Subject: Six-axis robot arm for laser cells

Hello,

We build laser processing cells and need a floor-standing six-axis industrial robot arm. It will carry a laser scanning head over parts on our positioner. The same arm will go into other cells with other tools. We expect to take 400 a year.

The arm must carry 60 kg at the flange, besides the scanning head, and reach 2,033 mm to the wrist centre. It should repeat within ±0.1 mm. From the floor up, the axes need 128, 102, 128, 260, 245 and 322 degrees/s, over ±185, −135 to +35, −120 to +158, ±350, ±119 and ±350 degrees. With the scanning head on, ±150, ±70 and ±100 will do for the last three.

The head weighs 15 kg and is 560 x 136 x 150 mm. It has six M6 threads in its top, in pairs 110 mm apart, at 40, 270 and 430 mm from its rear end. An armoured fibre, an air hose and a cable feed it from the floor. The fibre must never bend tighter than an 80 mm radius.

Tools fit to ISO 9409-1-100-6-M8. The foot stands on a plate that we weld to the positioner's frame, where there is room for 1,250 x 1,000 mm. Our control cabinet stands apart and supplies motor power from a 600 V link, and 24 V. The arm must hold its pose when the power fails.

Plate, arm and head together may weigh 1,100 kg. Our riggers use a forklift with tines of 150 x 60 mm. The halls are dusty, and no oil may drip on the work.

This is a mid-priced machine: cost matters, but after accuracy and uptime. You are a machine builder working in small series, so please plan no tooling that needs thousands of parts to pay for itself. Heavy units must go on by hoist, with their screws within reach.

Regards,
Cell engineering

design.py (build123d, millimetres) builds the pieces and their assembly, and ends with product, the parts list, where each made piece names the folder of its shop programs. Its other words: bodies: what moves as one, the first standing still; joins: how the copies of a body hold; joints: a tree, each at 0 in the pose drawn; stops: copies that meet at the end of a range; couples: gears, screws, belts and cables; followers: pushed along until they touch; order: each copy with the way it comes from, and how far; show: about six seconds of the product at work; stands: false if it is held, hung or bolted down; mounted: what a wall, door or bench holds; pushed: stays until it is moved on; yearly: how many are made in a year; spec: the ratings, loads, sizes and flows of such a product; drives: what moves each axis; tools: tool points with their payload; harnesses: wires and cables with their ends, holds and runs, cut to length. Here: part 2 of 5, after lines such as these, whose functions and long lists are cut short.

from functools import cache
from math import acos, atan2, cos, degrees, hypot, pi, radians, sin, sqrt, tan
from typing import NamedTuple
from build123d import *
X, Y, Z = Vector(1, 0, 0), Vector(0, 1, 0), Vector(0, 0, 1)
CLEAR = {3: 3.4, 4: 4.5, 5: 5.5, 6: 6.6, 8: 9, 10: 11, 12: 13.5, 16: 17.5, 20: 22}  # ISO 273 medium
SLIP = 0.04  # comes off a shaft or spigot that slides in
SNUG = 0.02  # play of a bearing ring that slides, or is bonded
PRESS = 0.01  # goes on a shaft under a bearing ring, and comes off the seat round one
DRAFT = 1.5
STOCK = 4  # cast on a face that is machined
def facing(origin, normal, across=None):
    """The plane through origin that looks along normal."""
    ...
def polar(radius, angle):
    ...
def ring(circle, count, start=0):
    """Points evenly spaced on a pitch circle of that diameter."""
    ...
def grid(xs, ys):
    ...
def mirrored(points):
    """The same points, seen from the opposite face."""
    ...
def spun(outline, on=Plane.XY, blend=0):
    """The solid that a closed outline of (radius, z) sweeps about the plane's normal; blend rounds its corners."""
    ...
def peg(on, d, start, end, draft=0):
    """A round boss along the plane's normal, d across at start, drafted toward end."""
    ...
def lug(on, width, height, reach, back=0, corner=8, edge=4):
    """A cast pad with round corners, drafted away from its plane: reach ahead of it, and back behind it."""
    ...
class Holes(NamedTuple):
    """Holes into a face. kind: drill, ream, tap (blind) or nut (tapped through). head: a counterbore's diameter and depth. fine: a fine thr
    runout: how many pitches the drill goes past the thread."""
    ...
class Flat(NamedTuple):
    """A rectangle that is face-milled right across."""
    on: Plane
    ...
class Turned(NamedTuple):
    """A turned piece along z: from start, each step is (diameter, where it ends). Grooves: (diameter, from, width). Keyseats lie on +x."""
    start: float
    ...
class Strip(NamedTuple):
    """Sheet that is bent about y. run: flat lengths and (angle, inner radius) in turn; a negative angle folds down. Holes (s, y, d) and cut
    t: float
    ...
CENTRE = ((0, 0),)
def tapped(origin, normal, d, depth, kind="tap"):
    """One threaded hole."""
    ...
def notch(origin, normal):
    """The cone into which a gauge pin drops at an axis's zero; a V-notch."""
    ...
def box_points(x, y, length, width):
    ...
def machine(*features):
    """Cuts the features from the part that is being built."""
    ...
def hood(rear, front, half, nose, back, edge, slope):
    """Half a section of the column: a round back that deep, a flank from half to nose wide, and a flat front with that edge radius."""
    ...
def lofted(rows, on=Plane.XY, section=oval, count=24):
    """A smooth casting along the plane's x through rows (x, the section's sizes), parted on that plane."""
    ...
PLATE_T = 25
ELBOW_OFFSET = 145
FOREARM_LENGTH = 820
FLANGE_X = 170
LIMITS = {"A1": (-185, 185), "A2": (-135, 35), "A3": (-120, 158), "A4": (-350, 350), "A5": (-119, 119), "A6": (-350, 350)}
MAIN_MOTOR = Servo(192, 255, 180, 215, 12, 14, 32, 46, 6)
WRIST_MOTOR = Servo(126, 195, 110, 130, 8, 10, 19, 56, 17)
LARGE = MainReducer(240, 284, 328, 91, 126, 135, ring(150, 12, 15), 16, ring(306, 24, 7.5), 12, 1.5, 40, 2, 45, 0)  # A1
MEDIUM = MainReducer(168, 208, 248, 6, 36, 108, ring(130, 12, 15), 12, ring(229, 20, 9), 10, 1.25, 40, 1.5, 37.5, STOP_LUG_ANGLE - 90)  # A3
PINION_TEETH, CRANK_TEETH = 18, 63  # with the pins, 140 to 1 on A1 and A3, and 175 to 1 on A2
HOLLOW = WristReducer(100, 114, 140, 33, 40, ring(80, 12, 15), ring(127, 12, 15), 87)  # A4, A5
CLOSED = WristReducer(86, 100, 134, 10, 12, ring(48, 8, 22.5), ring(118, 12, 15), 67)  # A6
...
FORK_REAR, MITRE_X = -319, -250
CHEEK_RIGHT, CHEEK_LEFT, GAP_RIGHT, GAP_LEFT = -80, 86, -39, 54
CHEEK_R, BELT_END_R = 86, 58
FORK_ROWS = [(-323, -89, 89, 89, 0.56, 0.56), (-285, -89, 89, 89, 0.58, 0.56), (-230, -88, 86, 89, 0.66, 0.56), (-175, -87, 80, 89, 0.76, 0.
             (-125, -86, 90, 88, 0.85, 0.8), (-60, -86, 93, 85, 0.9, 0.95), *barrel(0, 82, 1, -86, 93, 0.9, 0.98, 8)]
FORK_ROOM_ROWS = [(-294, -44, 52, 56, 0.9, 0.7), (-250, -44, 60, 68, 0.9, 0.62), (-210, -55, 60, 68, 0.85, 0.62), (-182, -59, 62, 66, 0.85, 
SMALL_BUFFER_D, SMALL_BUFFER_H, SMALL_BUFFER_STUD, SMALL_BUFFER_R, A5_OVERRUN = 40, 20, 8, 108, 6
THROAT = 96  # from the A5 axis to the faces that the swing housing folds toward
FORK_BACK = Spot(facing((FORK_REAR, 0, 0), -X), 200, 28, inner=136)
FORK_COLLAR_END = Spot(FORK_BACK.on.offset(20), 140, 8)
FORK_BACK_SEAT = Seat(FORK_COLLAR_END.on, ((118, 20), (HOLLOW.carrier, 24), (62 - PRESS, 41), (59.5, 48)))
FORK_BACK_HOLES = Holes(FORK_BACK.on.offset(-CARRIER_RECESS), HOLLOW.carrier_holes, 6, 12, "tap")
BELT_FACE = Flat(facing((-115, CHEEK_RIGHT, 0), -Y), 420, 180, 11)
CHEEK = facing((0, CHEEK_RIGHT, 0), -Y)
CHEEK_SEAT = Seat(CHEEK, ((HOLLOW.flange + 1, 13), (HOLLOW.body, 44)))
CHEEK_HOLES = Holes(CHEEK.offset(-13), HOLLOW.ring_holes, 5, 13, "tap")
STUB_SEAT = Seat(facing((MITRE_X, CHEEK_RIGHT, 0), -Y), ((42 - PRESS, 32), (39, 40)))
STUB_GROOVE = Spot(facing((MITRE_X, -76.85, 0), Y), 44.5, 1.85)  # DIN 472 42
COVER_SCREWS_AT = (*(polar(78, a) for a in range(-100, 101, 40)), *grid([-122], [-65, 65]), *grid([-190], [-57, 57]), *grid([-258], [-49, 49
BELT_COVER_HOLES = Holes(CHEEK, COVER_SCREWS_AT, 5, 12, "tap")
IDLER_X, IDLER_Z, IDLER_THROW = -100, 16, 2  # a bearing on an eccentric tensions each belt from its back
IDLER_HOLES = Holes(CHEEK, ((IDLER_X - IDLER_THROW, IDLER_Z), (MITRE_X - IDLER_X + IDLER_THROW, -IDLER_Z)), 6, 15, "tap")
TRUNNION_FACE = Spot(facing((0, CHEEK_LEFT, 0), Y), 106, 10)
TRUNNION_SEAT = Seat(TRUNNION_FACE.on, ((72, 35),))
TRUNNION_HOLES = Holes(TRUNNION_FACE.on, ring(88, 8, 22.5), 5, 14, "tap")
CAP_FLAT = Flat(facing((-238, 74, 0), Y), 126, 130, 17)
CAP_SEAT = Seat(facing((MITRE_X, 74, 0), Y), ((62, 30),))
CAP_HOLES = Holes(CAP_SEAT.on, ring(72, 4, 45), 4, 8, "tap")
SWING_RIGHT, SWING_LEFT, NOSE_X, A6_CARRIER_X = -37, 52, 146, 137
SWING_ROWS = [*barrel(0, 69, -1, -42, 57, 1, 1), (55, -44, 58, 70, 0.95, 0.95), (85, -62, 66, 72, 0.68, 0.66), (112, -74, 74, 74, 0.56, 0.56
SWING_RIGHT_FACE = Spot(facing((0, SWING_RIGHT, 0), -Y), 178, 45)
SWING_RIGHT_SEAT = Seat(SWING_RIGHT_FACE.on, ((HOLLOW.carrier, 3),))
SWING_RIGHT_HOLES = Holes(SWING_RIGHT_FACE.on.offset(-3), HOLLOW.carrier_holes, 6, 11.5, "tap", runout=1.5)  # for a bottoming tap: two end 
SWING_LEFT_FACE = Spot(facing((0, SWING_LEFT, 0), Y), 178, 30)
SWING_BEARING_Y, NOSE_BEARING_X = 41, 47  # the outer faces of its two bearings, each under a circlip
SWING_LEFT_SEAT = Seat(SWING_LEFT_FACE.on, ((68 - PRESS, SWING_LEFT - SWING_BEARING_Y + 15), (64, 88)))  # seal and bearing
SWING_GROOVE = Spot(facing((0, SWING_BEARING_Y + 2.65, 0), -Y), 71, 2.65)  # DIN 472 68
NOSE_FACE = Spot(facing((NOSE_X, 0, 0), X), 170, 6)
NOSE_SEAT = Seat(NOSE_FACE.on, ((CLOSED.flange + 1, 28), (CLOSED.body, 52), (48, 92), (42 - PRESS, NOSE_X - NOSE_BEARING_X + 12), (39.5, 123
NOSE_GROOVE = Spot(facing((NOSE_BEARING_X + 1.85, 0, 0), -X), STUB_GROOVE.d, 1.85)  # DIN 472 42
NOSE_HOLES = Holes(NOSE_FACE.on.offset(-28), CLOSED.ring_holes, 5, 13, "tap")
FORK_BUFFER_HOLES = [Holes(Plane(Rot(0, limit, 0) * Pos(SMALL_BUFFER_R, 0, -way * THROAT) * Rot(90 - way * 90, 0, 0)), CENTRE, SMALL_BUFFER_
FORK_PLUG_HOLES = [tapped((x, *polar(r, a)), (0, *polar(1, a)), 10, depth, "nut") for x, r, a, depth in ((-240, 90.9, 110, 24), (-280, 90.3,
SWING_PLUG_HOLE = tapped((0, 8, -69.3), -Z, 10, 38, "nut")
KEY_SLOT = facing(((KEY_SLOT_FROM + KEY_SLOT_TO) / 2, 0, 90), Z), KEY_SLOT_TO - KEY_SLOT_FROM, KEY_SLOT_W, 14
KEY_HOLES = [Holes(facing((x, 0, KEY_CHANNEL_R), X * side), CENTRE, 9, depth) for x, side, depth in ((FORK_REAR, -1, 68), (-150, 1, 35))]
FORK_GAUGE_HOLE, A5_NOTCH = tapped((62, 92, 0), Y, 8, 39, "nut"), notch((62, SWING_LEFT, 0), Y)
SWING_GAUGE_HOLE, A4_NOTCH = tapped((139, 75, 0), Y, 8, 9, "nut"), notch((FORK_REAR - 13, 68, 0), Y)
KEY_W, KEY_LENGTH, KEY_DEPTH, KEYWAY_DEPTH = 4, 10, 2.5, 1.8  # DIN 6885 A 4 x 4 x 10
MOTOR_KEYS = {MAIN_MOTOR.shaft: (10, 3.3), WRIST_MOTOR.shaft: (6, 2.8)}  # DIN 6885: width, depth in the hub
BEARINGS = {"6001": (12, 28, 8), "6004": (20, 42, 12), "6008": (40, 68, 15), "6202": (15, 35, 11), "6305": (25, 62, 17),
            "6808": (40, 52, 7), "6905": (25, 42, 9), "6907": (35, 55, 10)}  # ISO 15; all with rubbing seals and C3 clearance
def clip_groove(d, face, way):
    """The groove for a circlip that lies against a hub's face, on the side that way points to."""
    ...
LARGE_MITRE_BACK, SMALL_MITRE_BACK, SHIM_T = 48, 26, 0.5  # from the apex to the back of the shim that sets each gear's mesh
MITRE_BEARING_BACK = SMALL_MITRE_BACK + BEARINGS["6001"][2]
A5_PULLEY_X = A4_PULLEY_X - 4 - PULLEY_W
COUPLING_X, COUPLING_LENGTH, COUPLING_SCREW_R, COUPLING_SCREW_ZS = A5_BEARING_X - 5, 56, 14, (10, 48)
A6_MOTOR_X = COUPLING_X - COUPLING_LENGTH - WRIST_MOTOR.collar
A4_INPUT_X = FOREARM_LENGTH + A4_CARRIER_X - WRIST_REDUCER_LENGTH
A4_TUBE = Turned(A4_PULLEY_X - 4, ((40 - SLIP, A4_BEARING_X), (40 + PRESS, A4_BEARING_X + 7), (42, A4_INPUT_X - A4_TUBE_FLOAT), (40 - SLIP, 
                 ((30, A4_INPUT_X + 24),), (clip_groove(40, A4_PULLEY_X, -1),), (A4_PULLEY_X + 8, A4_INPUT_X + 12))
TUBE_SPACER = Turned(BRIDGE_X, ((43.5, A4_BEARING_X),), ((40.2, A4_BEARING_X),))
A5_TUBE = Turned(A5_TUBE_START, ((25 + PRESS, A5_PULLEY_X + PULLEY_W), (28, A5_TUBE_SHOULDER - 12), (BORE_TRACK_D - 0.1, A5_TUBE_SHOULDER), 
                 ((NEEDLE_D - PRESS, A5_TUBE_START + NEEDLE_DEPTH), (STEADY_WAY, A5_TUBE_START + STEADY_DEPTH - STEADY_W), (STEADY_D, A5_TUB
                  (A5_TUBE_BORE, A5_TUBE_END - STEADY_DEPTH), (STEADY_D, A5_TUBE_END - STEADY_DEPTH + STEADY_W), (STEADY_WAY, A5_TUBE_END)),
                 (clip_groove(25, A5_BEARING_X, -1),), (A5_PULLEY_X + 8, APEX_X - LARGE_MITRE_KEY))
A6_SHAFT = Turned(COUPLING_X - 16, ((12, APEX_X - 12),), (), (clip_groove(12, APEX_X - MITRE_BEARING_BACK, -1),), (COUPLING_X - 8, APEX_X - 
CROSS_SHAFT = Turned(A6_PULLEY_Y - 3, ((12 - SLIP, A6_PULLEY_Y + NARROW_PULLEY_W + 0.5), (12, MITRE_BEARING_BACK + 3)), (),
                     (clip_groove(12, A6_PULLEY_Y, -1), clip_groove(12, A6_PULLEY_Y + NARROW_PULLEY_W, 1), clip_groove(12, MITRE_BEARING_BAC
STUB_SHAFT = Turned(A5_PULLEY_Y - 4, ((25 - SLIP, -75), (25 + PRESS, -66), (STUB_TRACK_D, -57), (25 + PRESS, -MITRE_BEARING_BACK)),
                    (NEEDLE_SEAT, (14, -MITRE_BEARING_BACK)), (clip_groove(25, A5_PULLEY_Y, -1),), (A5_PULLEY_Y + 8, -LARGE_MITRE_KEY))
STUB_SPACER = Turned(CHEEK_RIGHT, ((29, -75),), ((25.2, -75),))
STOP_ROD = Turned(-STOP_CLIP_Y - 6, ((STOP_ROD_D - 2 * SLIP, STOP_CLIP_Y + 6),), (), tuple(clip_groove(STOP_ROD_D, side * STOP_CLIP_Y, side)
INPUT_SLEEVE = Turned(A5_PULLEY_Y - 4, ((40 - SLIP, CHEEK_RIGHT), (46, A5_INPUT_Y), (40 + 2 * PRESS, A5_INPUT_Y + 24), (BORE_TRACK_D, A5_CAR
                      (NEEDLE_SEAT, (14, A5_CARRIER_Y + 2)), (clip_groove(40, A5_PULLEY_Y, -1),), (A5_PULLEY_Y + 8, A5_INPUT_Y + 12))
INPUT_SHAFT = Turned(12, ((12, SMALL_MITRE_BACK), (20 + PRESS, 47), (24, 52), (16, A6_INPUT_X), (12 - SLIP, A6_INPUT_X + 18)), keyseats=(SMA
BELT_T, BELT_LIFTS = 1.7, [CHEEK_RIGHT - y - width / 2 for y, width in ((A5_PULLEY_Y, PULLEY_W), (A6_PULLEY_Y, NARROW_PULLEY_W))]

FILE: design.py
IDLER_D, IDLER_W = BEARINGS["6202"][1:]
ECCENTRIC_TOP = IDLER_W + 3
SHORT_ECCENTRIC, LONG_ECCENTRIC = (Turned(IDLER_W / 2 - lift, ((15 + PRESS, IDLER_W), (20, ECCENTRIC_TOP)), (), (clip_groove(15, 0, -1),)) for lift in BELT_LIFTS)
ECCENTRIC_FLATS = [Flat(facing((0, y, IDLER_W - 0.5), Z), 24, 10, 3.5) for y in (-13.5, 13.5)]


def eccentric_hole(shape):
    return Holes(Plane.XY.offset(shape.end), ((-IDLER_THROW, 0),), CLEAR[6], shape.end - shape.start + 0.5)


PINION_FACE, PINION_NECK, DRAW_BOLT_SEAT = 15, 16, 187


def pinion_blank(gear, to_carrier, steps, shank):
    """A pinion from the motor's flange: sleeve, shank, a neck for the hob to run out in, and the teeth. A bolt through it draws it onto the motor's shaft."""
    neck = to_carrier + gear.length + 1 - PINION_NECK
    end = neck + PINION_NECK + PINION_FACE
    return Turned(MAIN_MOTOR.collar, ((50, 62), *steps, (shank, neck), (gear.module * (PINION_TEETH + 2), end)), ((MAIN_MOTOR.shaft, 52), (0, end)),
                  ((round(gear.module * (PINION_TEETH - 3)), neck, PINION_NECK),))


def bolt_holes(blank):
    """The way of the draw bolt: counterbored from the toothed end down to the head's seat, and wider again from the motor's end."""
    sunk = blank.end - DRAW_BOLT_SEAT
    return Holes(Plane.XY.offset(blank.end), CENTRE, CLEAR[8], sunk + 17, head=(13.5, sunk)), Holes(facing((0, 0, blank.start), -Z), CENTRE, 14, DRAW_BOLT_SEAT - 15 - blank.start)


A3_TO_CARRIER = A3_MOTOR_Y - A3_CARRIER_Y
MAIN_PINION = pinion_blank(LARGE, MOTOR_TO_CARRIER, (), 32)
# The journal slides through its bearing, which the smaller track of the seal passes untouched
ELBOW_PINION = pinion_blank(MEDIUM, A3_TO_CARRIER, ((38, A3_TO_CARRIER + ELBOW_BEARING_Z - 2), (35 - SNUG, A3_TO_CARRIER - 10), (30, A3_TO_CARRIER + 2)), 28)
PINION_RELIEF = (40, 46, 6)  # for the keyway's chips: diameter, from, width
SEAL_WASHER_T, MOTOR_SHAFT_THREAD = 1, 22

# ---------------------------------------------------------------- Sizes: turned housings and the tool flange

LANTERN_END = A5_PULLEY_X - 0.5  # its web carries the floating bearing of the A5 tube
LANTERN = Turned(A6_MOTOR_X, ((146, FOREARM_REAR - 8), (170, FOREARM_REAR), (136 - SLIP, LANTERN_END)), ((WRIST_MOTOR.pilot, FOREARM_REAR + 4), (42 + SNUG, LANTERN_END)))
LANTERN_FLANGE_HOLES = Holes(Plane.XY.offset(FOREARM_REAR), LANTERN_HOLES.at, CLEAR[6], 8.5)
LANTERN_MOTOR_HOLES = Holes(facing((0, 0, A6_MOTOR_X), -Z), ring(WRIST_MOTOR.circle, 4), WRIST_MOTOR.screw, 17, "tap")
LANTERN_KEY_HOLE = tapped((-COUPLING_SCREW_R, 72.5, COUPLING_X - COUPLING_LENGTH + COUPLING_SCREW_ZS[0]), Y, 8, 21, "nut")  # a key reaches the coupling through it
WRIST_HOUSING = Turned(FOREARM_FRONT - WRIST_SPIGOT, ((WRIST_PILOT - SLIP, FOREARM_FRONT), (WRIST_D, 498)), ((96, A4_INPUT_X), (HOLLOW.flange, 498)), ((WRIST_D - 3, 450, 2),))
HOUSING_SCREW_HOLES = Holes(Plane.XY.offset(WRIST_HOUSING.end), FRONT_HOLES.at, CLEAR[8], WRIST_HOUSING.end - FOREARM_FRONT + 0.5, head=(15.5, 26))  # the screws stay captive behind the fork
HOUSING_DOWEL = Holes(facing((0, 0, WRIST_HOUSING.start), -Z), mirrored(FRONT_DOWEL.at), 8, 9, "ream")
HOUSING_RING_HOLES = Holes(Plane.XY.offset(A4_INPUT_X), HOLLOW.ring_holes, 5, 13, "tap")
HOUSING_GAUGE_HOLE = tapped((WRIST_D / 2, 0, FOREARM_LENGTH + A4_NOTCH.on.origin.X), X, 8, 24, "nut")
POCKET_FOR_6001 = ((28 + SNUG, MITRE_BEARING_BACK), (24, MITRE_BEARING_BACK + 6))
# The large bearing floats on the trunnion; outside it, the swing housing's seal runs on a hardened ring
TRACK_Y, TRACK_D, TRACK_W = SWING_BEARING_Y + 1, 50, 20
SEAL_TRACK = Turned(0, ((TRACK_D, TRACK_W),), ((40, TRACK_W),))
TRUNNION = Turned(SMALL_MITRE_BACK, ((40 - SNUG, TRACK_Y), (40 + 5 * PRESS, TRACK_Y + TRACK_W), (72 - SLIP, CHEEK_LEFT), (104, 96)), (*POCKET_FOR_6001, (0, 96)))
TRUNNION_SCREW_HOLES = Holes(Plane.XY.offset(TRUNNION.end), TRUNNION_HOLES.at, CLEAR[5], 10.5, head=(10, 5))
TRUNNION_JACK_HOLES = Holes(TRUNNION_SCREW_HOLES.on, ring(88, 2), 5, TRUNNION.end - CHEEK_LEFT, "nut")
BEARING_CAP = Turned(SMALL_MITRE_BACK, ((38, 66), (62 - SLIP, 74), (83, 82)), (*POCKET_FOR_6001, (0, 82)))
CAP_SCREW_HOLES = Holes(Plane.XY.offset(BEARING_CAP.end), CAP_HOLES.at, CLEAR[4], 8.5, head=(8, 4))
CAP_JACK_HOLES = Holes(CAP_SCREW_HOLES.on, ring(72, 2), 4, 8, "nut")
# ISO 9409-1-100-6-M8
TOOL_FLANGE = Turned(A6_CARRIER_X - 3 - FLANGE_X, ((125 - SLIP, 0),), ((CLOSED.carrier, A6_CARRIER_X - FLANGE_X), (25, -8), (63, 0)))
FLANGE_THREADS = Holes(Plane.XY, ring(100, 6), 8, 16, "tap")
FLANGE_DOWEL = Holes(Plane.XY, ((0, 50),), 8, 8, "ream")
FLANGE_SCREW_HOLES = Holes(Plane.XY.offset(-8), CLOSED.carrier_holes, CLEAR[6], 25.5, head=(11, 6))
A6_NOTCH = notch((62.5, 0, SWING_GAUGE_HOLE.on.origin.X - FLANGE_X), X)

# ---------------------------------------------------------------- Sizes: sheet and plate

PLATE_ANCHOR_HOLES = Holes(Plane.XY.offset(PLATE_T), ANCHOR_SPOTS.at, 20, PLATE_T, "nut")
PLATE_PIN_HOLES = Holes(PLATE_ANCHOR_HOLES.on, BASE_PIN_HOLES.at, 20, PLATE_T, "ream")
PLATE_HOLDER_HOLE = tapped((-345, -116, PLATE_T), Z, 10, 16)  # for the tool hose

# The base cover is in halves that lift out of the foot's ledge and come off sideways. At the front the right half laps over the left
COVER_H, COVER_LIFT, COVER_LAP, COVER_SWELL = COVER_TOP - COVER_Z, 5, 2, 0.79
COVER_BLANK = Strip(COVER_T, COVER_H, (COVER_TAB, (COVER_KINK, COVER_T), COVER_LAND, (180 - COVER_KINK, COVER_R - COVER_T)))
COVER_GAP = -2 * COVER_BLANK.at(COVER_BLANK.length).position.X
COVER_SCREW_IN, COVER_SCREW_ZS = 10, (125, 200, 275)
COVER_NOTCH, COVER_TAB_TOP, COVER_HOSE_TOP = 116, 288, 108  # notches at the rear for the ribs of the A1 stop, and on the right for the tool hose
GUIDE_H, GUIDE_T, GUIDE_SWEEP, GUIDE_ANGLES, GUIDE_SCREW_ZS = 414, 5, 89, (90, 0, -90), (120, 430)  # three liners that the cable loop slides on
GUIDE = Strip(GUIDE_T, GUIDE_H, ((GUIDE_SWEEP, COVER_R - COVER_T - GUIDE_T),))
GUIDE_HOLES = GUIDE.drilled(GUIDE.length / 2, [z - COVER_Z for z in GUIDE_SCREW_ZS], 4, "nut")


def cover_half(edge, swell, *notches):
    """Its flat starts at the edge that lies at that height; swell widens the roll. Each notch runs from one height, at an edge, to another."""
    blank = COVER_BLANK._replace(run=(*COVER_BLANK.run[:-1], (180 - COVER_KINK + COVER_LAP, COVER_R - COVER_T + swell)))
    liners = [blank.length - radians(a + COVER_LAP) * (COVER_R - COVER_T / 2 + swell) for a in GUIDE_ANGLES[:2]]
    holes = [*((COVER_SCREW_IN, z, 7) for z in COVER_SCREW_ZS), *((s, z, 5) for s, z in grid(liners, GUIDE_SCREW_ZS))]
    return blank._replace(holes=tuple((s, abs(z - edge), d) for s, z, d in holes), cuts=tuple(box_points(0, abs(a - edge), 2 * COVER_NOTCH, 2 * abs(a - b)) for a, b in notches))


LEFT_COVER = cover_half(COVER_Z, 0, (COVER_TOP, COVER_TAB_TOP))
RIGHT_COVER = cover_half(COVER_TOP, COVER_SWELL, (COVER_TOP, COVER_TAB_TOP), (COVER_Z, COVER_HOSE_TOP))

# Connector boxes: x across, y up, z out from the panel
BOX_W, BOX_H, BOX_DEPTH, BOX_WALL, BOX_FLOOR, BOX_ZS = 162, 170, 110, 4, 6, (133, 306)
BOX_WINDOW = (0, -42, 92, 54)
BOX_MOUNT_HOLES = Holes(Plane.XY.offset(BOX_FLOOR), (*grid([-58, 58], [-42]), *grid([-30, 30], [45])), CLEAR[6], BOX_FLOOR)
BOX_LID_HOLES = Holes(Plane.XY.offset(BOX_DEPTH), grid([-72, 72], [-76, 76]), 5, 12, "tap")  # their cast posts stand 3.5 clear of the board
BOX_BACK, BOX_RIM = Flat(facing((0, 0, 0), -Z), BOX_W + 4, BOX_H + 4, 3), Flat(BOX_LID_HOLES.on, BOX_W + 8, BOX_H + 8, 3)
BOARD_W, BOARD_H, BOARD_R, BOARD_T, BOARD_Y, STANDOFF_H = 120, 88, 3, 1.6, 32, 10
BOARD_HOLES = grid([-55, 55], [-39, 39])
BOX_BOARD_HOLES = Holes(BOX_BACK.on, tuple((x, -y - BOARD_Y) for x, y in BOARD_HOLES), 3, BOX_FLOOR, "nut")
EARTH_Y, EARTH_COLLAR = 62, 5
BOX_EARTH_HOLE = Holes(BOX_BACK.on, ((0, -EARTH_Y),), CLEAR[6], BOX_FLOOR)
LID_T, SOCKET_Y = 4, -35
GASKET_T, GASKET_FITTED = 1, 0.8
# A zinc-plated plate shuts each box's window. In it every cable has an EMC gland, which grips the jacket and earths the screen all round
ENTRY_W, ENTRY_H, ENTRY_R, ENTRY_T = 130, 62, 16, 4
ENTRY_SCREWS_AT = tuple((x, 0) for x, _ in BOX_MOUNT_HOLES.at[:2])
GLAND_PITCH, GLAND_THREAD, GLAND_H = 1.5, 6, 22  # EN 60423
GLANDS = {"Large gland": (20, 22, 10.8), "Medium gland": (16, 18, 9), "Small gland": (16, 18, 7.3), "Data gland": (12, 14, 5)}  # thread, across flats, cable
ENTRY_GLANDS = [("Large gland", "Large gland", "Medium gland", *["Small gland"] * 3), ("Data gland",) * 6]  # A1 to A6, in the motor box and in the data box
GLAND_XS, GLAND_YS = (-31, 0, 31), (15, -10)
ENTRY_POINTS = [tuple((x, y) for y in GLAND_YS for x in GLAND_XS), grid(GLAND_XS, GLAND_YS)]
ENTRY_HOLES = [[Holes(Plane.XY.offset(ENTRY_T), (at,), GLANDS[name][0], ENTRY_T, "nut", fine=GLAND_PITCH) for name, at in zip(*plate)] for plate in zip(ENTRY_GLANDS, ENTRY_POINTS)]
MOTOR_SOCKET_CUTOUT, MOTOR_SOCKET_HOLES = (108, 36), Holes(Plane.XY.offset(LID_T), grid([-65, 65], [SOCKET_Y - 16, SOCKET_Y + 16]), 4, LID_T, "nut")  # size 24 B housing
DATA_SOCKET_CUTOUT, DATA_SOCKET_HOLES = 20, Holes(Plane.XY.offset(LID_T), grid([-12.5, 12.5], [SOCKET_Y - 12.5, SOCKET_Y + 12.5]), 3, LID_T, "nut")  # M23 flange socket

PANEL_FOOT, PANEL_BEND_R, BEND_R = 36, 16, 8
PANEL_BLANK = Strip(PANEL_T, PANEL_WIDTH, (PANEL_TOP - COVER_Z - PANEL_T - PANEL_BEND_R, (90, PANEL_BEND_R), PANEL_FOOT))  # from its top edge down
PANEL_NOTCH = tuple((PANEL_BLANK.length + s, PANEL_WIDTH / 2 + y) for s, y in ((-18, -30), (6, -102), (16, -102), (16, 102), (6, 102), (-18, 30)))  # clears the pedestal
PANEL_WINDOWS = [box_points(PANEL_TOP - z - BOX_WINDOW[1] - rise, PANEL_WIDTH / 2, height, 88) for z, rise, height in zip(BOX_ZS, (5, -2), (42, 50))]
PANEL = PANEL_BLANK._replace(cuts=(*PANEL_WINDOWS, PANEL_NOTCH))
PANEL_EARTH_HOLES = PANEL.drilled(PANEL_TOP - sum(BOX_ZS) / 2, [PANEL_WIDTH / 2 + y for y in (12, 32, 52, 72)], 6, "nut")  # a stud for each bond
PANEL_HOLES = [PANEL_EARTH_HOLES, *(PANEL.drilled(PANEL_TOP - z, [PANEL_WIDTH / 2 + side * (COVER_GAP / 2 + COVER_SCREW_IN) for side in (-1, 1)], 6, "nut") for z in COVER_SCREW_ZS),
               *(PANEL.drilled(PANEL_TOP - z - y, [PANEL_WIDTH / 2 + x], 6, "nut") for z in BOX_ZS for x, y in BOX_MOUNT_HOLES.at),
               PANEL.drilled(PANEL_TOP - BOX_ZS[0] - EARTH_Y, [PANEL_WIDTH / 2], 6, "nut"),
               *(PANEL.drilled(PANEL.length - PANEL_FOOT + x - PANEL_X - PANEL_T - PANEL_BEND_R, [PANEL_WIDTH / 2 + y], CLEAR[16]) for x, y in PANEL_FOOT_HOLES.at)]

POCKET_W, POCKET_H, POCKET_WALL, POCKET_R, POCKET_LENGTH = 220, 90, 5, 10, 250
POCKET_X, POCKET_Y, POCKET_Z = -75, 410, 677
POCKET_PLATE_T, POCKET_WEB_XS = 20, (-33, 33)
POCKET_WEB = ((0, 23), (0, -57), (70, -57), (250, -12), (250, 0), (42, 0))  # two stand on edge under each pocket

# The elbow bracket: a foot on the forearm, a broad web, and a flange in which both conduits end. Behind the web their lines go on in braid
ELBOW_BRACKET_T, ELBOW_BRACKET_W, ELBOW_FOOT, ELBOW_FOOT_SCREW = 4, 112, 34, 17
ELBOW_BLANK = Strip(ELBOW_BRACKET_T, ELBOW_BRACKET_W, (ELBOW_FOOT, (90, 5), 44, (-48, 5), 66))
FITTING_THREAD, FITTING_SHANK, FITTING_BORE, FITTING_COLLAR, FITTING_LENGTH, FITTING_NUT = 32, 11, 27, 6, 28, (38, 5)  # EN 60423; the nut: across flats, height
FITTING_PLACES = {"arm": (ELBOW_BLANK.length - 28, 25), "tool": (ELBOW_BLANK.length - 32, ELBOW_BRACKET_W - 31)}
ELBOW_BRACKET = ELBOW_BLANK._replace(holes=(*((ELBOW_FOOT_SCREW, ELBOW_BRACKET_W / 2 + x, CLEAR[8]) for x, _ in ELBOW_PAD_HOLES.at),
                                            *((*at, FITTING_THREAD + 0.5) for at in FITTING_PLACES.values())))
HOSE_ARM_Y = -66
HOSE_ARM = Strip(8, 36, (127, (45, 10), 80, (45, 10), 45))
HOSE_ARM_HOLES = [*(HOSE_ARM.drilled(y - HOSE_ARM_Y, [HOSE_ARM.width / 2], CLEAR[8]) for y, _ in TOP_HOLES[1].at), HOSE_ARM.drilled(HOSE_ARM.length - 28, [HOSE_ARM.width / 2], 10, "nut")]
HOSE_PLATE_T = 8
HOSE_PLATE_HOLE = Holes(Plane.XY.offset(HOSE_PLATE_T), CENTRE, 10, HOSE_PLATE_T, "nut")

# Scanning head: z up from the flange's axis, x out from a plane that lies HEAD_OUT ahead of its face. So far out, the head leaves the hose room at the fork
HEAD_OUT = 50
BRACKET_T, BRACKET_W, BRACKET_TOP, SHELF_Z = 12, 150, 62, -166
HEAD_REAR, HEAD_FRONT, HEAD_W, HEAD_H = -100, 460, 136, 150
SHELF_FRONT = 448
SHELF_CORNER = 3
GUSSET_REAR = BRACKET_T - HEAD_OUT  # on the flange plate's front
GUSSET = ((GUSSET_REAR, SHELF_Z), (250, SHELF_Z), (250, -118), (32, 30), (GUSSET_REAR, 30))
GUSSET_SCREW_XS, GUSSET_SCREW_ZS, SHELF_SCREW_YS = (80, 210), (-130, -80, 0), (-55, -20, 20, 55)
FLANGE_PLATE_HOLES = [Holes(Plane.XY.offset(BRACKET_T), FLANGE_THREADS.at, CLEAR[8], BRACKET_T + 0.5), Holes(Plane.XY.offset(BRACKET_T), FLANGE_DOWEL.at, 8, BRACKET_T + 0.5, "ream"),
                      Holes(Plane.XY.offset(BRACKET_T), grid([0], GUSSET_SCREW_ZS), CLEAR[6], BRACKET_T + 0.5),
                      Holes(facing((0, SHELF_Z, BRACKET_T / 2), -Y), grid(SHELF_SCREW_YS, [0]), 6, 15, "tap")]
GUSSET_HOLES = [*(tapped((x, SHELF_Z, BRACKET_T / 2), -Y, 6, 15) for x in GUSSET_SCREW_XS), *(tapped((GUSSET_REAR, z, BRACKET_T / 2), -X, 6, 15) for z in GUSSET_SCREW_ZS)]
SHELF_JOINT_HOLES = Holes(facing((0, 0, 0), -Z), (*grid([GUSSET_REAR - BRACKET_T / 2], SHELF_SCREW_YS), *grid(GUSSET_SCREW_XS, [0])), CLEAR[6], BRACKET_T + 0.5, head=(11, 6.5))
SHELF_HEAD_HOLES = Holes(Plane.XY.offset(BRACKET_T), grid([-60, 170, 330], [-55, 55]), CLEAR[6], BRACKET_T + 0.5)
FEELER_Y, FEELER_ROOT = 56, 19
# along the head, underside, top, half width, fullness below and above: a slim neck, and a paddle with round edges
FEELER_ROWS = [(398, -161, -153, 3, 0.7, 0.7), (401, -168, -146, 10, 0.85, 0.85), (409, -169, -145, 12, 0.9, 0.9), (450, -169, -145, 13, 0.9, 0.9), (490, -171, -148, 15, 0.88, 0.88),
               (526, -174, -150, 17, 0.86, 0.86), (562, -188, -151, 20, 0.86, 0.86), (630, -189, -152, 20, 0.86, 0.86), (668, -188, -156, 19, 0.86, 0.86),
               (681, -186, -159, 17, 0.86, 0.86), (685, -177, -168, 6, 0.8, 0.8)]
FEELER_SCREW_XS = (414, 436)
FEELER_SOLE = Flat(facing((SHELF_FRONT - 26, SHELF_Z, 0), -Y), 60, 62, 4)
SHELF_FEELER_HOLES = Holes(facing((0, 0, 0), -Z), grid(FEELER_SCREW_XS, [-FEELER_Y]), 6, BRACKET_T, "nut")
FEELER_SUNK = 4
FEELER_HOLES = Holes(facing((0, SHELF_Z + FEELER_ROOT + FEELER_SUNK, 0), Y), grid(FEELER_SCREW_XS, [0]), CLEAR[6], FEELER_ROOT + FEELER_SUNK + 0.5, head=(14, FEELER_SUNK))
COLLIMATOR_X, COLLIMATOR_Z, COLLIMATOR_D = 334, -129, 72

# The collimator is screwed to the shelf, and its beam tube passes through the shelf into the scanner
COLLIMATOR_FOOT, BEAM_X, BEAM_TUBE_D, BEAM_D, BEAM_PORT_DEPTH = (334, 446, 56), 408, 36, 26, 5  # the foot: from, to, width
SHELF_COLLIMATOR_HOLES = SHELF_JOINT_HOLES._replace(at=grid([345, 436], [-20, 20]))
# The conduit ends in the collar of a slim clamp on the gusset. Its lines go on through the clamp's sleeve, and end without load in the collimator's socket
HOSE_INLET = facing((176, 0, 34), Vector(-0.8, 0, 0.6))
COLLAR_D, COLLAR_LENGTH, INLET_D, INLET_BORE, CLAMP_LENGTH, HOSE_INLET_DEPTH = 62, 34, 38, 26, 140, 165
CLAMP_FOOT, CLAMP_LEAN, CLAMP_FOOT_LENGTH, CLAMP_SCREW_ZS = 27, 45, 44, (-77, -99)  # its foot looks down to the left, where a bent bracket joins it to the gusset
CLAMP_FOOT_Z = (sum(CLAMP_SCREW_ZS) + CLAMP_FOOT_LENGTH) / 2
CLAMP_HOLES = Holes(facing(polar(CLAMP_FOOT, CLAMP_LEAN), Vector(polar(1, CLAMP_LEAN)), Z), grid(CLAMP_SCREW_ZS, [0]), 6, 11.5)
CLAMP_BRACKET_T, CLAMP_BRACKET_LEG, CLAMP_SCREW_IN = 5, 72, 11
CLAMP_BRACKET = Strip(CLAMP_BRACKET_T, CLAMP_FOOT_LENGTH, (CLAMP_BRACKET_LEG, (CLAMP_LEAN, BEND_R), 26))
CLAMP_SETBACK = (BEND_R + CLAMP_BRACKET_T) * tan(radians(CLAMP_LEAN / 2))
CLAMP_BRACKET_ON = HOSE_INLET.location * Plane((BRACKET_T / 2, CLAMP_FOOT * sqrt(2) - BRACKET_T / 2 + CLAMP_SETBACK + CLAMP_BRACKET_LEG, CLAMP_FOOT_Z), -Y, X).location
CLAMP_BRACKET_HOLES = [CLAMP_BRACKET.drilled(s, [CLAMP_FOOT_Z - z for z in CLAMP_SCREW_ZS], CLEAR[6])
                       for s in (CLAMP_SCREW_IN, CLAMP_BRACKET.length - CLAMP_BRACKET.run[-1] - CLAMP_SETBACK + CLAMP_FOOT - BRACKET_T / sqrt(2))]
GUSSET_CLAMP_HOLES = Holes(Plane.XY.offset(BRACKET_T), tuple((p.X, p.Z) for place in CLAMP_BRACKET_HOLES[0].places() for p in [(CLAMP_BRACKET_ON * place).position]), 6, BRACKET_T, "nut")


# ---------------------------------------------------------------- Castings: the outside and the room inside as cast, then the machining

def stop_rib():
    """The left rib of the A1 stop."""
    flank, rear = STOP_RIB_Y + STOP_RIB_T, STOP_X - 2 * STOP_HEAD_R
    with BuildPart() as rib:
        with BuildSketch(Plane.XZ) as side:
            Polygon(*STOP_RIB, align=None)
            fillet(side.vertices(), 20)
        extrude(amount=-STOP_SPAN)
        with BuildSketch():
            Polygon((0, STOP_RIB_Y), (0, flank), *zip(STOP_HEAD_XS, (flank, STOP_SPAN)), (rear, STOP_SPAN), (rear, STOP_RIB_Y), align=None)
        extrude(amount=A1_CARRIER_Z, mode=Mode.INTERSECT)
        fillet(rib.faces().sort_by(Axis.Y)[0].edges(), 4)
        add(spun([(0, 0), (RING_BUFFER_ROOM / 2, 0), (RING_BUFFER_ROOM / 2 + 6, 50), (0, 50)], facing((STOP_X, STOP_SEAT_Y, STOP_Z), -Y), 8), mode=Mode.SUBTRACT)
        with BuildSketch(Plane.YZ):  # the pocket is open above
            with Locations((STOP_SEAT_Y, STOP_Z - 14)):
                RectangleRounded(RING_BUFFER_ROOM, RING_BUFFER_ROOM, 8, align=(Align.MAX, Align.MIN))
        extrude(amount=rear, mode=Mode.SUBTRACT)
    return rib.part


@cache
def base_outside():
    rib = stop_rib()
    with BuildPart() as base:
        with BuildSketch(Plane.XY.offset(-STOCK)) as foot:
            with BuildLine():
                for a in LOBES:
                    ThreePointArc(polar(FOOT_LOBE_R, a - FOOT_LOBE_ANGLE), polar(FOOT_LOBE_R, a), polar(FOOT_LOBE_R, a + FOOT_LOBE_ANGLE))
                    ThreePointArc(polar(FOOT_LOBE_R, a + FOOT_LOBE_ANGLE), polar(FOOT_FLANK_R, a + 60), polar(FOOT_LOBE_R, a + 120 - FOOT_LOBE_ANGLE))
            make_face()
            fillet(foot.vertices(), 60)
        extrude(amount=FOOT_H + STOCK, taper=3)
        fillet(base.edges().group_by(Axis.Z)[-1], 10)
        add(peg(Plane.XY, PEDESTAL_D, FOOT_H, A1_RING_Z + STOCK, DRAFT))
        fillet([e for e in base.edges().filter_by(GeomType.CIRCLE) if abs(e.radius - PEDESTAL_D / 2) < 0.1], 12)
        add([rib, rib.mirror(Plane.XZ)])
        near, far = LEDGE_RELIEF_YS
        ledge = sleeve(COVER_LEDGE.inner, COVER_LEDGE.d, LEDGE_RELIEF_Z, FOOT_H)
        add([ledge & Solid.make_box(COVER_R, far - near, FOOT_H, Plane((-COVER_R, y, 0))) for y in (near, -far)], mode=Mode.SUBTRACT)
    return base.part


@cache
def base_rooms():
    """The hollow under the pedestal, and the oil sump on top of it."""
    return (spun([(0, -40), (242, -40), (240, 6), (160, 6), (150, A1_RING_Z - 58), (0, A1_RING_Z - 58)], blend=10),
            spun([(0, A1_RING_Z - 40), (132, A1_RING_Z - 40), (137, A1_RING_Z + 40), (0, A1_RING_Z + 40)], blend=10))


def make_base():
    with BuildPart() as base:
        add(base_outside())
        add(base_rooms(), mode=Mode.SUBTRACT)
        machine(BASE_SOLE, BASE_PIN_HOLES, BASE_TOP, BASE_SEAT, BASE_RING_HOLES, BASE_RING_DOWEL, COVER_LEDGE, ANCHOR_SPOTS, ANCHOR_HOLES, PANEL_FOOT_HOLES,
                BASE_HOLDER_HOLE, BASE_EARTH_HOLE, BASE_DRAIN, BASE_FIXTURE_HOLES, *STOP_ROD_SEATS)
    return base.part


def buffer_boss(seat):
    """The boss behind one of the shoulder's buffers: round about the buffer, and flowing back into the barrel."""
    side = round(seat.y_dir.Y)
    with BuildPart() as boss:
        extrude(seat * wrap([(x, y * side, r) for x, y, r in BUFFER_BOSS][::side]), amount=BUFFER_BOSS_T, dir=-seat.z_dir)
        faces = boss.faces().sort_by(Axis(seat.origin, seat.z_dir))
        fillet(faces[0].edges(), 12)
        fillet(boss.faces().sort_by(Axis(seat.origin, seat.z_dir))[-1].edges(), 4)
    return boss.part


@cache
def column_outside():
    with BuildPart() as column:
        # Turntable, drafted to both sides of the parting
        add(spun([(0, DISC_Z - 12), (DISC_R, DISC_Z - 12), (DISC_R, DISC_Z + DISC_T), (170, DISC_Z + DISC_T + 18), (0, DISC_Z + DISC_T + 18)], blend=7))
        with BuildSketch(Plane.YZ):
            Polygon((-300, DISC_Z + 4), (0, DISC_Z - 2), (300, DISC_Z + 4), (300, DISC_Z - 20), (-300, DISC_Z - 20), align=None)
        extrude(amount=300, both=True, mode=Mode.SUBTRACT)
        add(lofted(COLUMN_ROWS, UPRIGHT, hood, 30), clean=False)
        # The shoulder's stops, with a recess for the rear buffer
        add(peg(REAR_BUFFER_RECESS, 72, 40, 0, DRAFT), mode=Mode.SUBTRACT, clean=False)
        add([buffer_boss(on) for on in A2_BUFFER_SEATS], clean=False)
        # Collar toward the link arm, and the recesses of the A2 reducer and motor
        add(peg(SHOULDER, 2 * SHOULDER_R - 8, -60, A2_FACE_Y - STOCK, DRAFT), clean=False)
        floor = A2_CARRIER_Y - CARRIER_RECESS - STOCK
        add(spun([(0, floor), (146, floor), (152, -220), (0, -220)], SHOULDER, 3), mode=Mode.SUBTRACT, clean=False)
        floor = A2_CARRIER_Y + MOTOR_TO_CARRIER + STOCK
        add(spun([(0, floor), (MOTOR_RECESS_D / 2, floor), (MOTOR_RECESS_D / 2 + 10, 220), (0, 220)], SHOULDER, 6), mode=Mode.SUBTRACT, clean=False)
        # Lugs for the fork pockets
        for x in POCKET_LUG_X:
            add(lug(facing((x, 0, POCKET_LUG_Z), Y), 54, 92, POCKET_LUG_Y + STOCK, POCKET_LUG_Y + STOCK, 14, 0), clean=False)
        # Pad for the rating plate
        with BuildSketch(RATING_HOLES.on.offset(-12)):
            RectangleRounded(RATING_W + 12, RATING_H + 12, 9)
        extrude(amount=12, taper=20, clean=False)
        # The dog of A1
        add(lug(facing((DOG_R, 0, DISC_Z + 5 - DOG_H / 2), Y), DOG_DEPTH, DOG_H + 10, DOG_W / 2, DOG_W / 2, 4, 2), clean=False)
    return column.part


@cache
def column_room():
    """The hood's hollow with its opening for the A1 motor, the cable riser, and the pocket of the A1 reducer."""
    floor = A1_CARRIER_Z + MOTOR_TO_CARRIER + STOCK
    with BuildPart() as room:
        add(lofted(COLUMN_ROOM_ROWS, UPRIGHT, hood, 14))
        add([peg(SHOULDER, 2 * SHOULDER_R, -200, 200), peg(REAR_BUFFER_RECESS, 120, 40, -14, DRAFT)], mode=Mode.SUBTRACT, clean=False)
        with BuildSketch(Plane.XY.offset(floor - 14)):
            with BuildLine():
                ThreePointArc(polar(133, -108), (133, 0), polar(133, 108))
                Line(polar(133, 108), (RISER_X - 12, 58))
                ThreePointArc((RISER_X - 12, 58), (RISER_X - 36, 0), (RISER_X - 12, -58))
                Line((RISER_X - 12, -58), polar(133, -108))
            make_face()
        extrude(amount=400, clean=False)
        add(peg(Plane.XY, 300, 500, floor, DRAFT), mode=Mode.SUBTRACT, clean=False)
        ceiling = A1_CARRIER_Z - CARRIER_RECESS - STOCK
        add(spun([(0, 440), (190, 440), (186, 505), (170, ceiling + 22), (152, ceiling + 22), (148, ceiling), (24, ceiling), (24, floor - 20), (85, floor - 20), (85, floor + 12), (0, floor + 12)], blend=4), clean=False)
        with BuildSketch(Plane.XY.offset(440)):
            with Locations((RISER_X - 3, 0)):
                SlotOverall(100, 56, rotation=90)
        extrude(amount=floor - 440, clean=False)
        add(lug(facing((RISER_X + 20, 0, 440), Z), 50, 96, ceiling + 15 - 440), clean=False)  # where riser and pocket meet, the wall ends blunt
    return room.part


def make_column():
    with BuildPart() as column:
        add(column_outside(), clean=False)
        add(column_room(), mode=Mode.SUBTRACT, clean=False)
        machine(*(feature for side in (*A1_SEATS, *A2_SEATS) for feature in side))
        machine(LINK_CLEARANCE, COLUMN_GAUGE_SPOT, *POCKET_FLATS, *POCKET_HOLES, A2_GROMMET_SPOT, A2_GROMMET, ARM_OUTLET, *COLUMN_SPARE_HOLES, COLUMN_EARTH_HOLE,
                *COLUMN_BUFFER_HOLES, *COLUMN_HOLDER_HOLES.values(), *COLUMN_GAUGE_HOLES, RATING_HOLES)
    return column.part


@cache
def link_outside():
    with BuildPart() as link:
        # Elbow barrel under a slanted crown
        add(peg(LINK_ELBOW.on, 2 * ELBOW_R, STOCK, -230))
        with Locations(ELBOW_CROWN):
            Sphere(ELBOW_CROWN_R, mode=Mode.INTERSECT)
        fillet(link.faces().filter_by(GeomType.SPHERE).edges(), 14)
        add(lofted(LINK_ROWS, count=36), clean=False)
        add(peg(LINK_HUB.on, LARGE.flange, STOCK, -75), clean=False)
        add([peg(HAND_HOLE, HAND_COVER_D + 4, -28, 0, DRAFT), lug(LINK_HUB_PAD, 40, 28, 21, corner=6),
             peg(LINK_EYE_SPOT.on, 34, -32, STOCK, DRAFT)], clean=False)
        # Stop lug at the shoulder, and the ledge for the elbow's buffers
        add(lofted(SHOULDER_LUG_ROWS, facing((SHOULDER_LUG_R, 0, 0), -Z, Y), count=20), clean=False)
        add(lug(facing((LEDGE_X - 42, LINK_LUG_Y - 70, 0), -Z), 84, 140, 164, LEDGE_TOP, 5, 3)
            & spun([(0, 30), (LEDGE_R, 30), (LEDGE_R, -20), (ELBOW_R + 10, -105), (0, -105)], LINK_ELBOW.on), clean=False)
    return link.part


@cache
def link_rooms():
    """The hollow with its two cable ports and the hand hole, and the pockets for the gears of A2 and A3."""
    with BuildPart() as room:
        add(peg(LINK_ELBOW.on, 2 * ELBOW_R - 50, -116, -172))
        with Locations(ELBOW_CROWN):
            Sphere(ELBOW_CROWN_R - 19, mode=Mode.INTERSECT)
        add(lofted(LINK_ROOM_ROWS, count=14), clean=False)
        add(peg(LINK_INLET, LINK_PORT_D, 0, 230), clean=False)
        add(peg(LINK_OUTLET, LINK_PORT_D, 0, 230), clean=False)
        add(peg(HAND_HOLE, HAND_HOLE_D, -60, 40, DRAFT), clean=False)
        add(peg(LINK_EARTH_HOLE.on.shift_origin(LINK_EARTH_HOLE.on.origin + X * 10), 44, 0, -LINK_EARTH_HOLE.depth), mode=Mode.SUBTRACT, clean=False)
        # The stop lug and the ledge are cored out from inside
        add([lug(facing((SHOULDER_LUG_R - 1, -220, 0), Y), 22, 50, 82), peg(facing((LEDGE_X - 34, 0, -36), -Y), 30, 150, 270)], clean=False)
        add(lug(facing((LEDGE_X - 41, LINK_LUG_Y - 70, -16), -Z), 52, 140, 112)
            & spun([(ELBOW_R + 6, -2), (LEDGE_R - 16, -2), (LEDGE_R - 16, -18), (ELBOW_R + 6, -86)], LINK_ELBOW.on, 4), clean=False)
    return (room.part, spun([(0, -32), (134, -32), (138, 40), (0, 40)], LINK_HUB.on, 8), spun([(0, -98), (98, -98), (100, 40), (0, 40)], LINK_ELBOW.on, 5))


def make_link_arm():
    with BuildPart() as link:
        add(link_outside(), clean=False)
        add(link_rooms(), mode=Mode.SUBTRACT, clean=False)
        machine(LINK_HUB, LINK_HUB_SEAT, LINK_HUB_HOLES, LINK_ELBOW, LINK_ELBOW_SEAT, LINK_ELBOW_HOLES, *LINK_BUFFER_HOLES, *LINK_HOLDER_HOLES, *LINK_PLUG_HOLES)
        machine(*LINK_DOWELS, HAND_COVER_HOLES, LINK_EARTH_HOLE, LINK_EYE_SPOT, LINK_EYE_HOLE)
    return link.part


def belt_box(wall=0, rear=FOREARM_REAR - STOCK):
    """The box on the forearm's left that carries the A5 motor; with a wall, the room in it."""
    with BuildPart() as box:
        for y, front, height in BELT_BOX_ROWS:
            with BuildSketch(BELT_BOX.offset(min(y, BELT_BOX_ROWS[-1][0] - wall))) as section:
                with Locations((rear - 40, 0)):
                    Rectangle(front - wall - rear + 40, height - 2 * wall, align=(Align.MIN, Align.CENTER))
                fillet(section.vertices(), 30 - wall)
        loft()
        fillet(box.faces().sort_by(Axis.Y)[-1].edges(), 16 - wall)
        if not wall:
            add(lug(facing((rear, BELT_BOX_ROWS[0][0] + 5, ELBOW_OFFSET), Y), 52, MOTOR_PLATE_W + 10, 190), clean=False)  # flange for the motor's plate
        split(bisect_by=Plane.YZ.offset(rear))
    return box.part


@cache
def forearm_outside():
    with BuildPart() as stop:
        with BuildSketch(STOP_LUG_ON) as outline:
            Polygon(*STOP_LUG, align=None)
            fillet(outline.vertices(), 7)
        extrude(amount=STOP_LUG_H, taper=DRAFT)
        fillet(stop.edges().group_by(Axis.Y)[0], 3)
    with BuildPart() as arm:
        add(lofted(FOREARM_ROWS, SIDEWAYS))
        add(belt_box(rear=FOREARM_REAR - STOCK + 1), clean=False)
        face = A3_CARRIER_Y - CARRIER_RECESS - STOCK
        add(spun([(0, face), (ELBOW_R - 1, face), (ELBOW_R + 2, 0), (ELBOW_R, A3_MOTOR_Y + STOCK), (0, A3_MOTOR_Y + STOCK)], ELBOW), clean=False)
        add(spun([(0, A3_MOTOR_Y + 3), (131, A3_MOTOR_Y + 3), (137, 260), (0, 260)], ELBOW, 3), mode=Mode.SUBTRACT, clean=False)
        for x in TOP_PAD_X:
            add(lug(facing((x, 0, TOP_PAD_Z - 22), Y), 32, 52, 70, 70, 6, 0), clean=False)
        add([lug(ELBOW_PAD.on.offset(-18), 76, 34, 21, edge=0), stop.part], clean=False)
    return arm.part


@cache
def forearm_room():
    shafts = facing((0, 0, ELBOW_OFFSET), X)
    with BuildPart() as room:
        add(lofted(FOREARM_ROOM_ROWS, SIDEWAYS, count=18))
        add(belt_box(10, FOREARM_ROOM_ROWS[0][0] + 0.5), clean=False)
        # Bosses behind the A3 reducer, its bearing, the stop lug and the motor, and the bridge for the A4 tube's bearing
        add([peg(ELBOW, 196, -120, -75, DRAFT), peg(ELBOW, 80, -100, -71, DRAFT), peg(facing(STOP_LUG_ON.x_dir * 145, Y), 120, -120, -73, DRAFT),
             peg(ELBOW, 276, 160, A3_MOTOR_Y - 26, DRAFT)], mode=Mode.SUBTRACT, clean=False)
        add(peg(ELBOW, 288, 160, A3_MOTOR_Y - 6, DRAFT), mode=Mode.SUBTRACT, clean=False)
        add(lug(facing((BRIDGE_X + 16, 0, 80), Y), 18, 360, 12, 12, 5, 3), mode=Mode.SUBTRACT, clean=False)
        add(spun([(0, BRIDGE_X - 5), (36, BRIDGE_X - 4), (36, BRIDGE_X + 20), (0, BRIDGE_X + 21)], shafts, 3), mode=Mode.SUBTRACT, clean=False)
        # Cored openings
        add([peg(ELBOW, 172, 20, 120), peg(shafts, 82, 380, 490), peg(shafts, 42, BRIDGE_X - 10, BRIDGE_X + 30), peg(LANTERN_SEAT.on, 128, -30, 50),
             *(peg(on, 102, -30, 50) for on in WRIST_MOTOR_FACES.values())], clean=False)
    return room.part


def make_forearm():
    with BuildPart() as arm:
        add(forearm_outside(), clean=False)
        add(forearm_room(), mode=Mode.SUBTRACT, clean=False)
        machine(ELBOW_FACE, ELBOW_SEAT, ELBOW_GROOVE, ELBOW_CARRIER_HOLES, A3_MOTOR_FACE, A3_MOTOR_SEAT, A3_MOTOR_HOLES, ELBOW_SCREW_SEATS,
                *CROSSING_SPOTS, *CROSSINGS, ELBOW_PAD, ELBOW_PAD_HOLES, *BELT_PORT_SPOTS, *BELT_PORTS, *FOREARM_HOLDER_HOLES, LINE_CLIP_HOLE, ELBOW_GAUGE_HOLE)
        machine(REAR_FACE, *MOTOR_PLATE_HOLES, LANTERN_SEAT, LANTERN_HOLES, BRIDGE_FACE, BRIDGE_SEAT, BRIDGE_GROOVE, FOREARM_EARTH_HOLE)
        machine(FRONT_FACE, FRONT_SEAT, FRONT_HOLES, FRONT_DOWEL, *TOP_FLATS, *TOP_HOLES)
    return arm.part


def belt_outline(inset=0):
    """The outline round both wrist belts."""
    lean = degrees(acos((CHEEK_R - BELT_END_R) / MITRE_X))
    large, small = CHEEK_R - inset, BELT_END_R - inset
    x, y = polar(small, lean)
    with BuildSketch() as outline:
        with BuildLine():
            ThreePointArc(polar(large, -lean), (large, 0), polar(large, lean))
            Line(polar(large, lean), (MITRE_X + x, y))
            ThreePointArc((MITRE_X + x, y), (MITRE_X - small, 0), (MITRE_X + x, -y))
            Line((MITRE_X + x, -y), polar(large, -lean))
        make_face()
    return outline.sketch

@cache
def fork_outside():
    fold = radians(LIMITS["A5"][1] - 90)
    with BuildPart() as gap:
        for z in (-100, 0, 100):
            with BuildSketch(Plane.XY.offset(z)):
                with Locations((-THROAT / cos(fold) - abs(z) * tan(fold), (GAP_LEFT + GAP_RIGHT) / 2)):
                    RectangleRounded(300, GAP_LEFT - GAP_RIGHT + 2 * abs(z) * tan(radians(DRAFT)), 8, align=(Align.MIN, Align.CENTER))
        loft(ruled=True)
    # The scoops into which the swing housing's nose folds
    nose = lofted([(x + 30 * (x > NOSE_X), y0 - 3, y1 + 3, half + 3, *full) for x, y0, y1, half, *full in SWING_ROWS[-5:]], count=10)
    with BuildPart() as fork:
        add(lofted(FORK_ROWS, count=30))
        add(Solid.make_loft([CHEEK.offset(lift) * belt_outline(inset).wire() for lift, inset in ((STOCK, 0), (-45, 1))]), clean=False)
        add(peg(FORK_BACK.on, 144, 0, 24), clean=False)
        add(gap.part, mode=Mode.SUBTRACT, clean=False)
        for past, hub in ((A5_OVERRUN, 2 * CHEEK_R + 3), (-A5_OVERRUN, 2 * CHEEK_R + 2)):
            scoop = nose - peg(CHEEK, hub, 20, -200)
            add([Rot(0, limit + way * past, 0) * scoop for limit, way in zip(LIMITS["A5"], (-1, 1))], mode=Mode.SUBTRACT, clean=False)
    return fork.part


@cache
def fork_room():
    with BuildPart() as room:
        add(lofted(FORK_ROOM_ROWS, count=8))
        add([peg(CAP_SEAT.on, 54, -40, 60), spun([(0, -30), (26, -30), (26, 3), (54, 3), (54, 70), (0, 70)], FORK_BACK.on)], clean=False)
    return room.part


def make_wrist_fork():
    with BuildPart() as fork:
        add(fork_outside(), clean=False)
        add(fork_room(), mode=Mode.SUBTRACT, clean=False)
        machine(FORK_BACK, FORK_COLLAR_END, FORK_BACK_SEAT, FORK_BACK_HOLES, BELT_FACE, CHEEK_SEAT, CHEEK_HOLES, STUB_SEAT, STUB_GROOVE, BELT_COVER_HOLES, IDLER_HOLES)
        machine(TRUNNION_FACE, TRUNNION_SEAT, TRUNNION_HOLES, CAP_FLAT, CAP_SEAT, CAP_HOLES, *FORK_BUFFER_HOLES, *FORK_PLUG_HOLES, FORK_GAUGE_HOLE, A4_NOTCH, *KEY_HOLES)
        on, length, width, depth = KEY_SLOT
        with BuildSketch(on):
            SlotOverall(length, width)
        extrude(amount=-depth, mode=Mode.SUBTRACT, clean=False)
    return fork.part


@cache
def swing_outside():
    return lofted(SWING_ROWS, count=26)


@cache
def swing_room():
    with BuildPart() as room:
        add([peg(facing((0, 0, 0), Y), 56, -85, 100), spun([(0, -130), (16, -130), (16, -49), (46, -49), (46, -25), (63, -25), (63, 45), (0, 45)], NOSE_FACE.on, 3)])
    return room.part


def make_swing_housing():
    with BuildPart() as housing:
        add(swing_outside())
        add(swing_room(), mode=Mode.SUBTRACT, clean=False)
        machine(SWING_RIGHT_FACE, SWING_RIGHT_SEAT, SWING_RIGHT_HOLES, SWING_LEFT_FACE, SWING_LEFT_SEAT, SWING_GROOVE)
        machine(NOSE_FACE, NOSE_SEAT, NOSE_GROOVE, NOSE_HOLES, SWING_GAUGE_HOLE, SWING_PLUG_HOLE, A5_NOTCH)
    return housing.part


@cache
def belt_cover_outside():
    with BuildPart() as cover:
        for inset, low, high in ((0, -3, 8), (13, 8, 48)):
            add(Solid.make_loft([Pos(0, 0, z) * belt_outline(inset + (z - low) * tan(radians(2))).wire() for z in (low, high)], ruled=True))
        fillet(cover.edges().group_by(Axis.Z)[-1], 9)
    return cover.part


@cache
def belt_cover_room():
    with BuildPart() as room:
        add(Solid.make_loft([Pos(0, 0, z) * belt_outline(inset).wire() for z, inset in ((-3, 17.4), (43, 19))], ruled=True))
        fillet(room.edges().group_by(Axis.Z)[-1], 4)
    return room.part


BELT_COVER_FACE = Flat(facing((BELT_FACE.on.origin.X, 0, 0), -Z), BELT_FACE.length, BELT_FACE.width, 3)
BELT_COVER_SCREW_HOLES = Holes(BELT_COVER_FACE.on.shift_origin((0, 0, 0)), COVER_SCREWS_AT, CLEAR[5], 8.5)


def make_belt_cover():
    with BuildPart() as cover:
        add(belt_cover_outside())
        add(belt_cover_room(), mode=Mode.SUBTRACT)
        machine(BELT_COVER_FACE, BELT_COVER_SCREW_HOLES)
    return cover.part


@cache
def box_outside():
    with BuildPart() as box:
        with BuildSketch(BOX_RIM.on.offset(BOX_RIM.high)):
            RectangleRounded(BOX_W, BOX_H, 9)
        extrude(amount=-BOX_DEPTH - BOX_RIM.high - BOX_BACK.high, taper=DRAFT)
    return box.part


def box_mouth():
    with BuildSketch() as mouth:
        Rectangle(BOX_W - 2 * BOX_WALL, BOX_H - 2 * BOX_WALL)
        with Locations(*BOX_LID_HOLES.at):
            Rectangle(12, 12, mode=Mode.SUBTRACT)
        fillet(mouth.vertices(), 4.5)
    return mouth.sketch


@cache
def box_room():
    """The inside of a connector box, with posts for the lid's screws, and the window for the cables."""
    with BuildPart() as room:
        with BuildSketch(BOX_RIM.on.offset(BOX_RIM.high)):
            add(box_mouth())
        extrude(amount=BOX_FLOOR - BOX_DEPTH - BOX_RIM.high, taper=DRAFT)
        with BuildSketch(Plane.XY.offset(BOX_FLOOR)):
            with Locations(BOX_WINDOW[:2]):
                RectangleRounded(*BOX_WINDOW[2:], 6)
        extrude(amount=-BOX_FLOOR - 20, taper=3)
    return room.part


def make_connector_box():
    with BuildPart() as box:
        add(box_outside())
        add(box_room(), mode=Mode.SUBTRACT)
        machine(BOX_BACK, BOX_RIM, BOX_MOUNT_HOLES, BOX_LID_HOLES, BOX_BOARD_HOLES, BOX_EARTH_HOLE)
    return box.part


@cache
def feeler_outside():
    """Its two ends are drafted from the parting."""
    rear, front = FEELER_ROWS[0][0], FEELER_ROWS[-1][0]
    return lofted(FEELER_ROWS, count=32) & lug(facing(((rear + front) / 2, SHELF_Z, 0), Z), front - rear - 1, 100, 25, 25, edge=0)


def make_feeler_arm():
    """It stands out ahead of the scanner, and sets its distance from the work in teaching."""
    with BuildPart() as arm:
        add(feeler_outside())
        machine(FEELER_SOLE, FEELER_HOLES)
    return arm.part


# ---------------------------------------------------------------- Turned pieces

def turned(shape, *features):
    with BuildPart() as piece:
        with BuildSketch(Plane.XZ):
            Polygon(*shape.contour(), *shape.contour(bore=True)[::-1], align=None)
            for d, z, width in shape.grooves:
                with Locations((d / 2, z)):
                    Rectangle(5, width, align=Align.MIN, mode=Mode.SUBTRACT)
        revolve(axis=Axis.Z)
        for z in shape.keyseats:
            with BuildSketch(shape.keyseat(z)):
                SlotOverall(KEY_LENGTH, KEY_W)
            extrude(amount=KEY_DEPTH, both=True, mode=Mode.SUBTRACT)
        if features:
            machine(*features)
    return piece.part


def keyway(bore):
    """Width of a hub's keyway, and how far it reaches from the axis."""
    width, depth = MOTOR_KEYS.get(bore, (KEY_W, KEYWAY_DEPTH))
    return width, bore / 2 + depth


def keyway_slot(bore, start, end):
    width, reach = keyway(bore)
    return Solid.make_box(reach, width, end - start, Plane((0, -width / 2, start)))


def make_a4_tube():
    return turned(A4_TUBE)


def make_tube_spacer():
    return turned(TUBE_SPACER)


def make_a5_tube():
    return turned(A5_TUBE)


def make_a6_shaft():
    return turned(A6_SHAFT)


def make_cross_shaft():
    return turned(CROSS_SHAFT)


def make_stub_shaft():
    return turned(STUB_SHAFT)


def make_stub_spacer():
    return turned(STUB_SPACER)


def make_input_sleeve():
    return turned(INPUT_SLEEVE)


def make_input_shaft():
    return turned(INPUT_SHAFT)


def make_short_eccentric():
    return turned(SHORT_ECCENTRIC, *ECCENTRIC_FLATS, eccentric_hole(SHORT_ECCENTRIC))


def make_long_eccentric():
    return turned(LONG_ECCENTRIC, *ECCENTRIC_FLATS, eccentric_hole(LONG_ECCENTRIC))


def make_motor_lantern():
    return turned(LANTERN, LANTERN_FLANGE_HOLES, LANTERN_MOTOR_HOLES, LANTERN_KEY_HOLE)


def make_wrist_housing():
    return turned(WRIST_HOUSING, HOUSING_SCREW_HOLES, HOUSING_DOWEL, HOUSING_RING_HOLES, HOUSING_GAUGE_HOLE)


def make_stop_rod():
    return turned(STOP_ROD)


def make_trunnion():
    return turned(TRUNNION, TRUNNION_SCREW_HOLES, TRUNNION_JACK_HOLES)


def make_bearing_cap():
    return turned(BEARING_CAP, CAP_SCREW_HOLES, CAP_JACK_HOLES)


def make_tool_flange():
    return turned(TOOL_FLANGE, FLANGE_THREADS, FLANGE_DOWEL, FLANGE_SCREW_HOLES, A6_NOTCH)
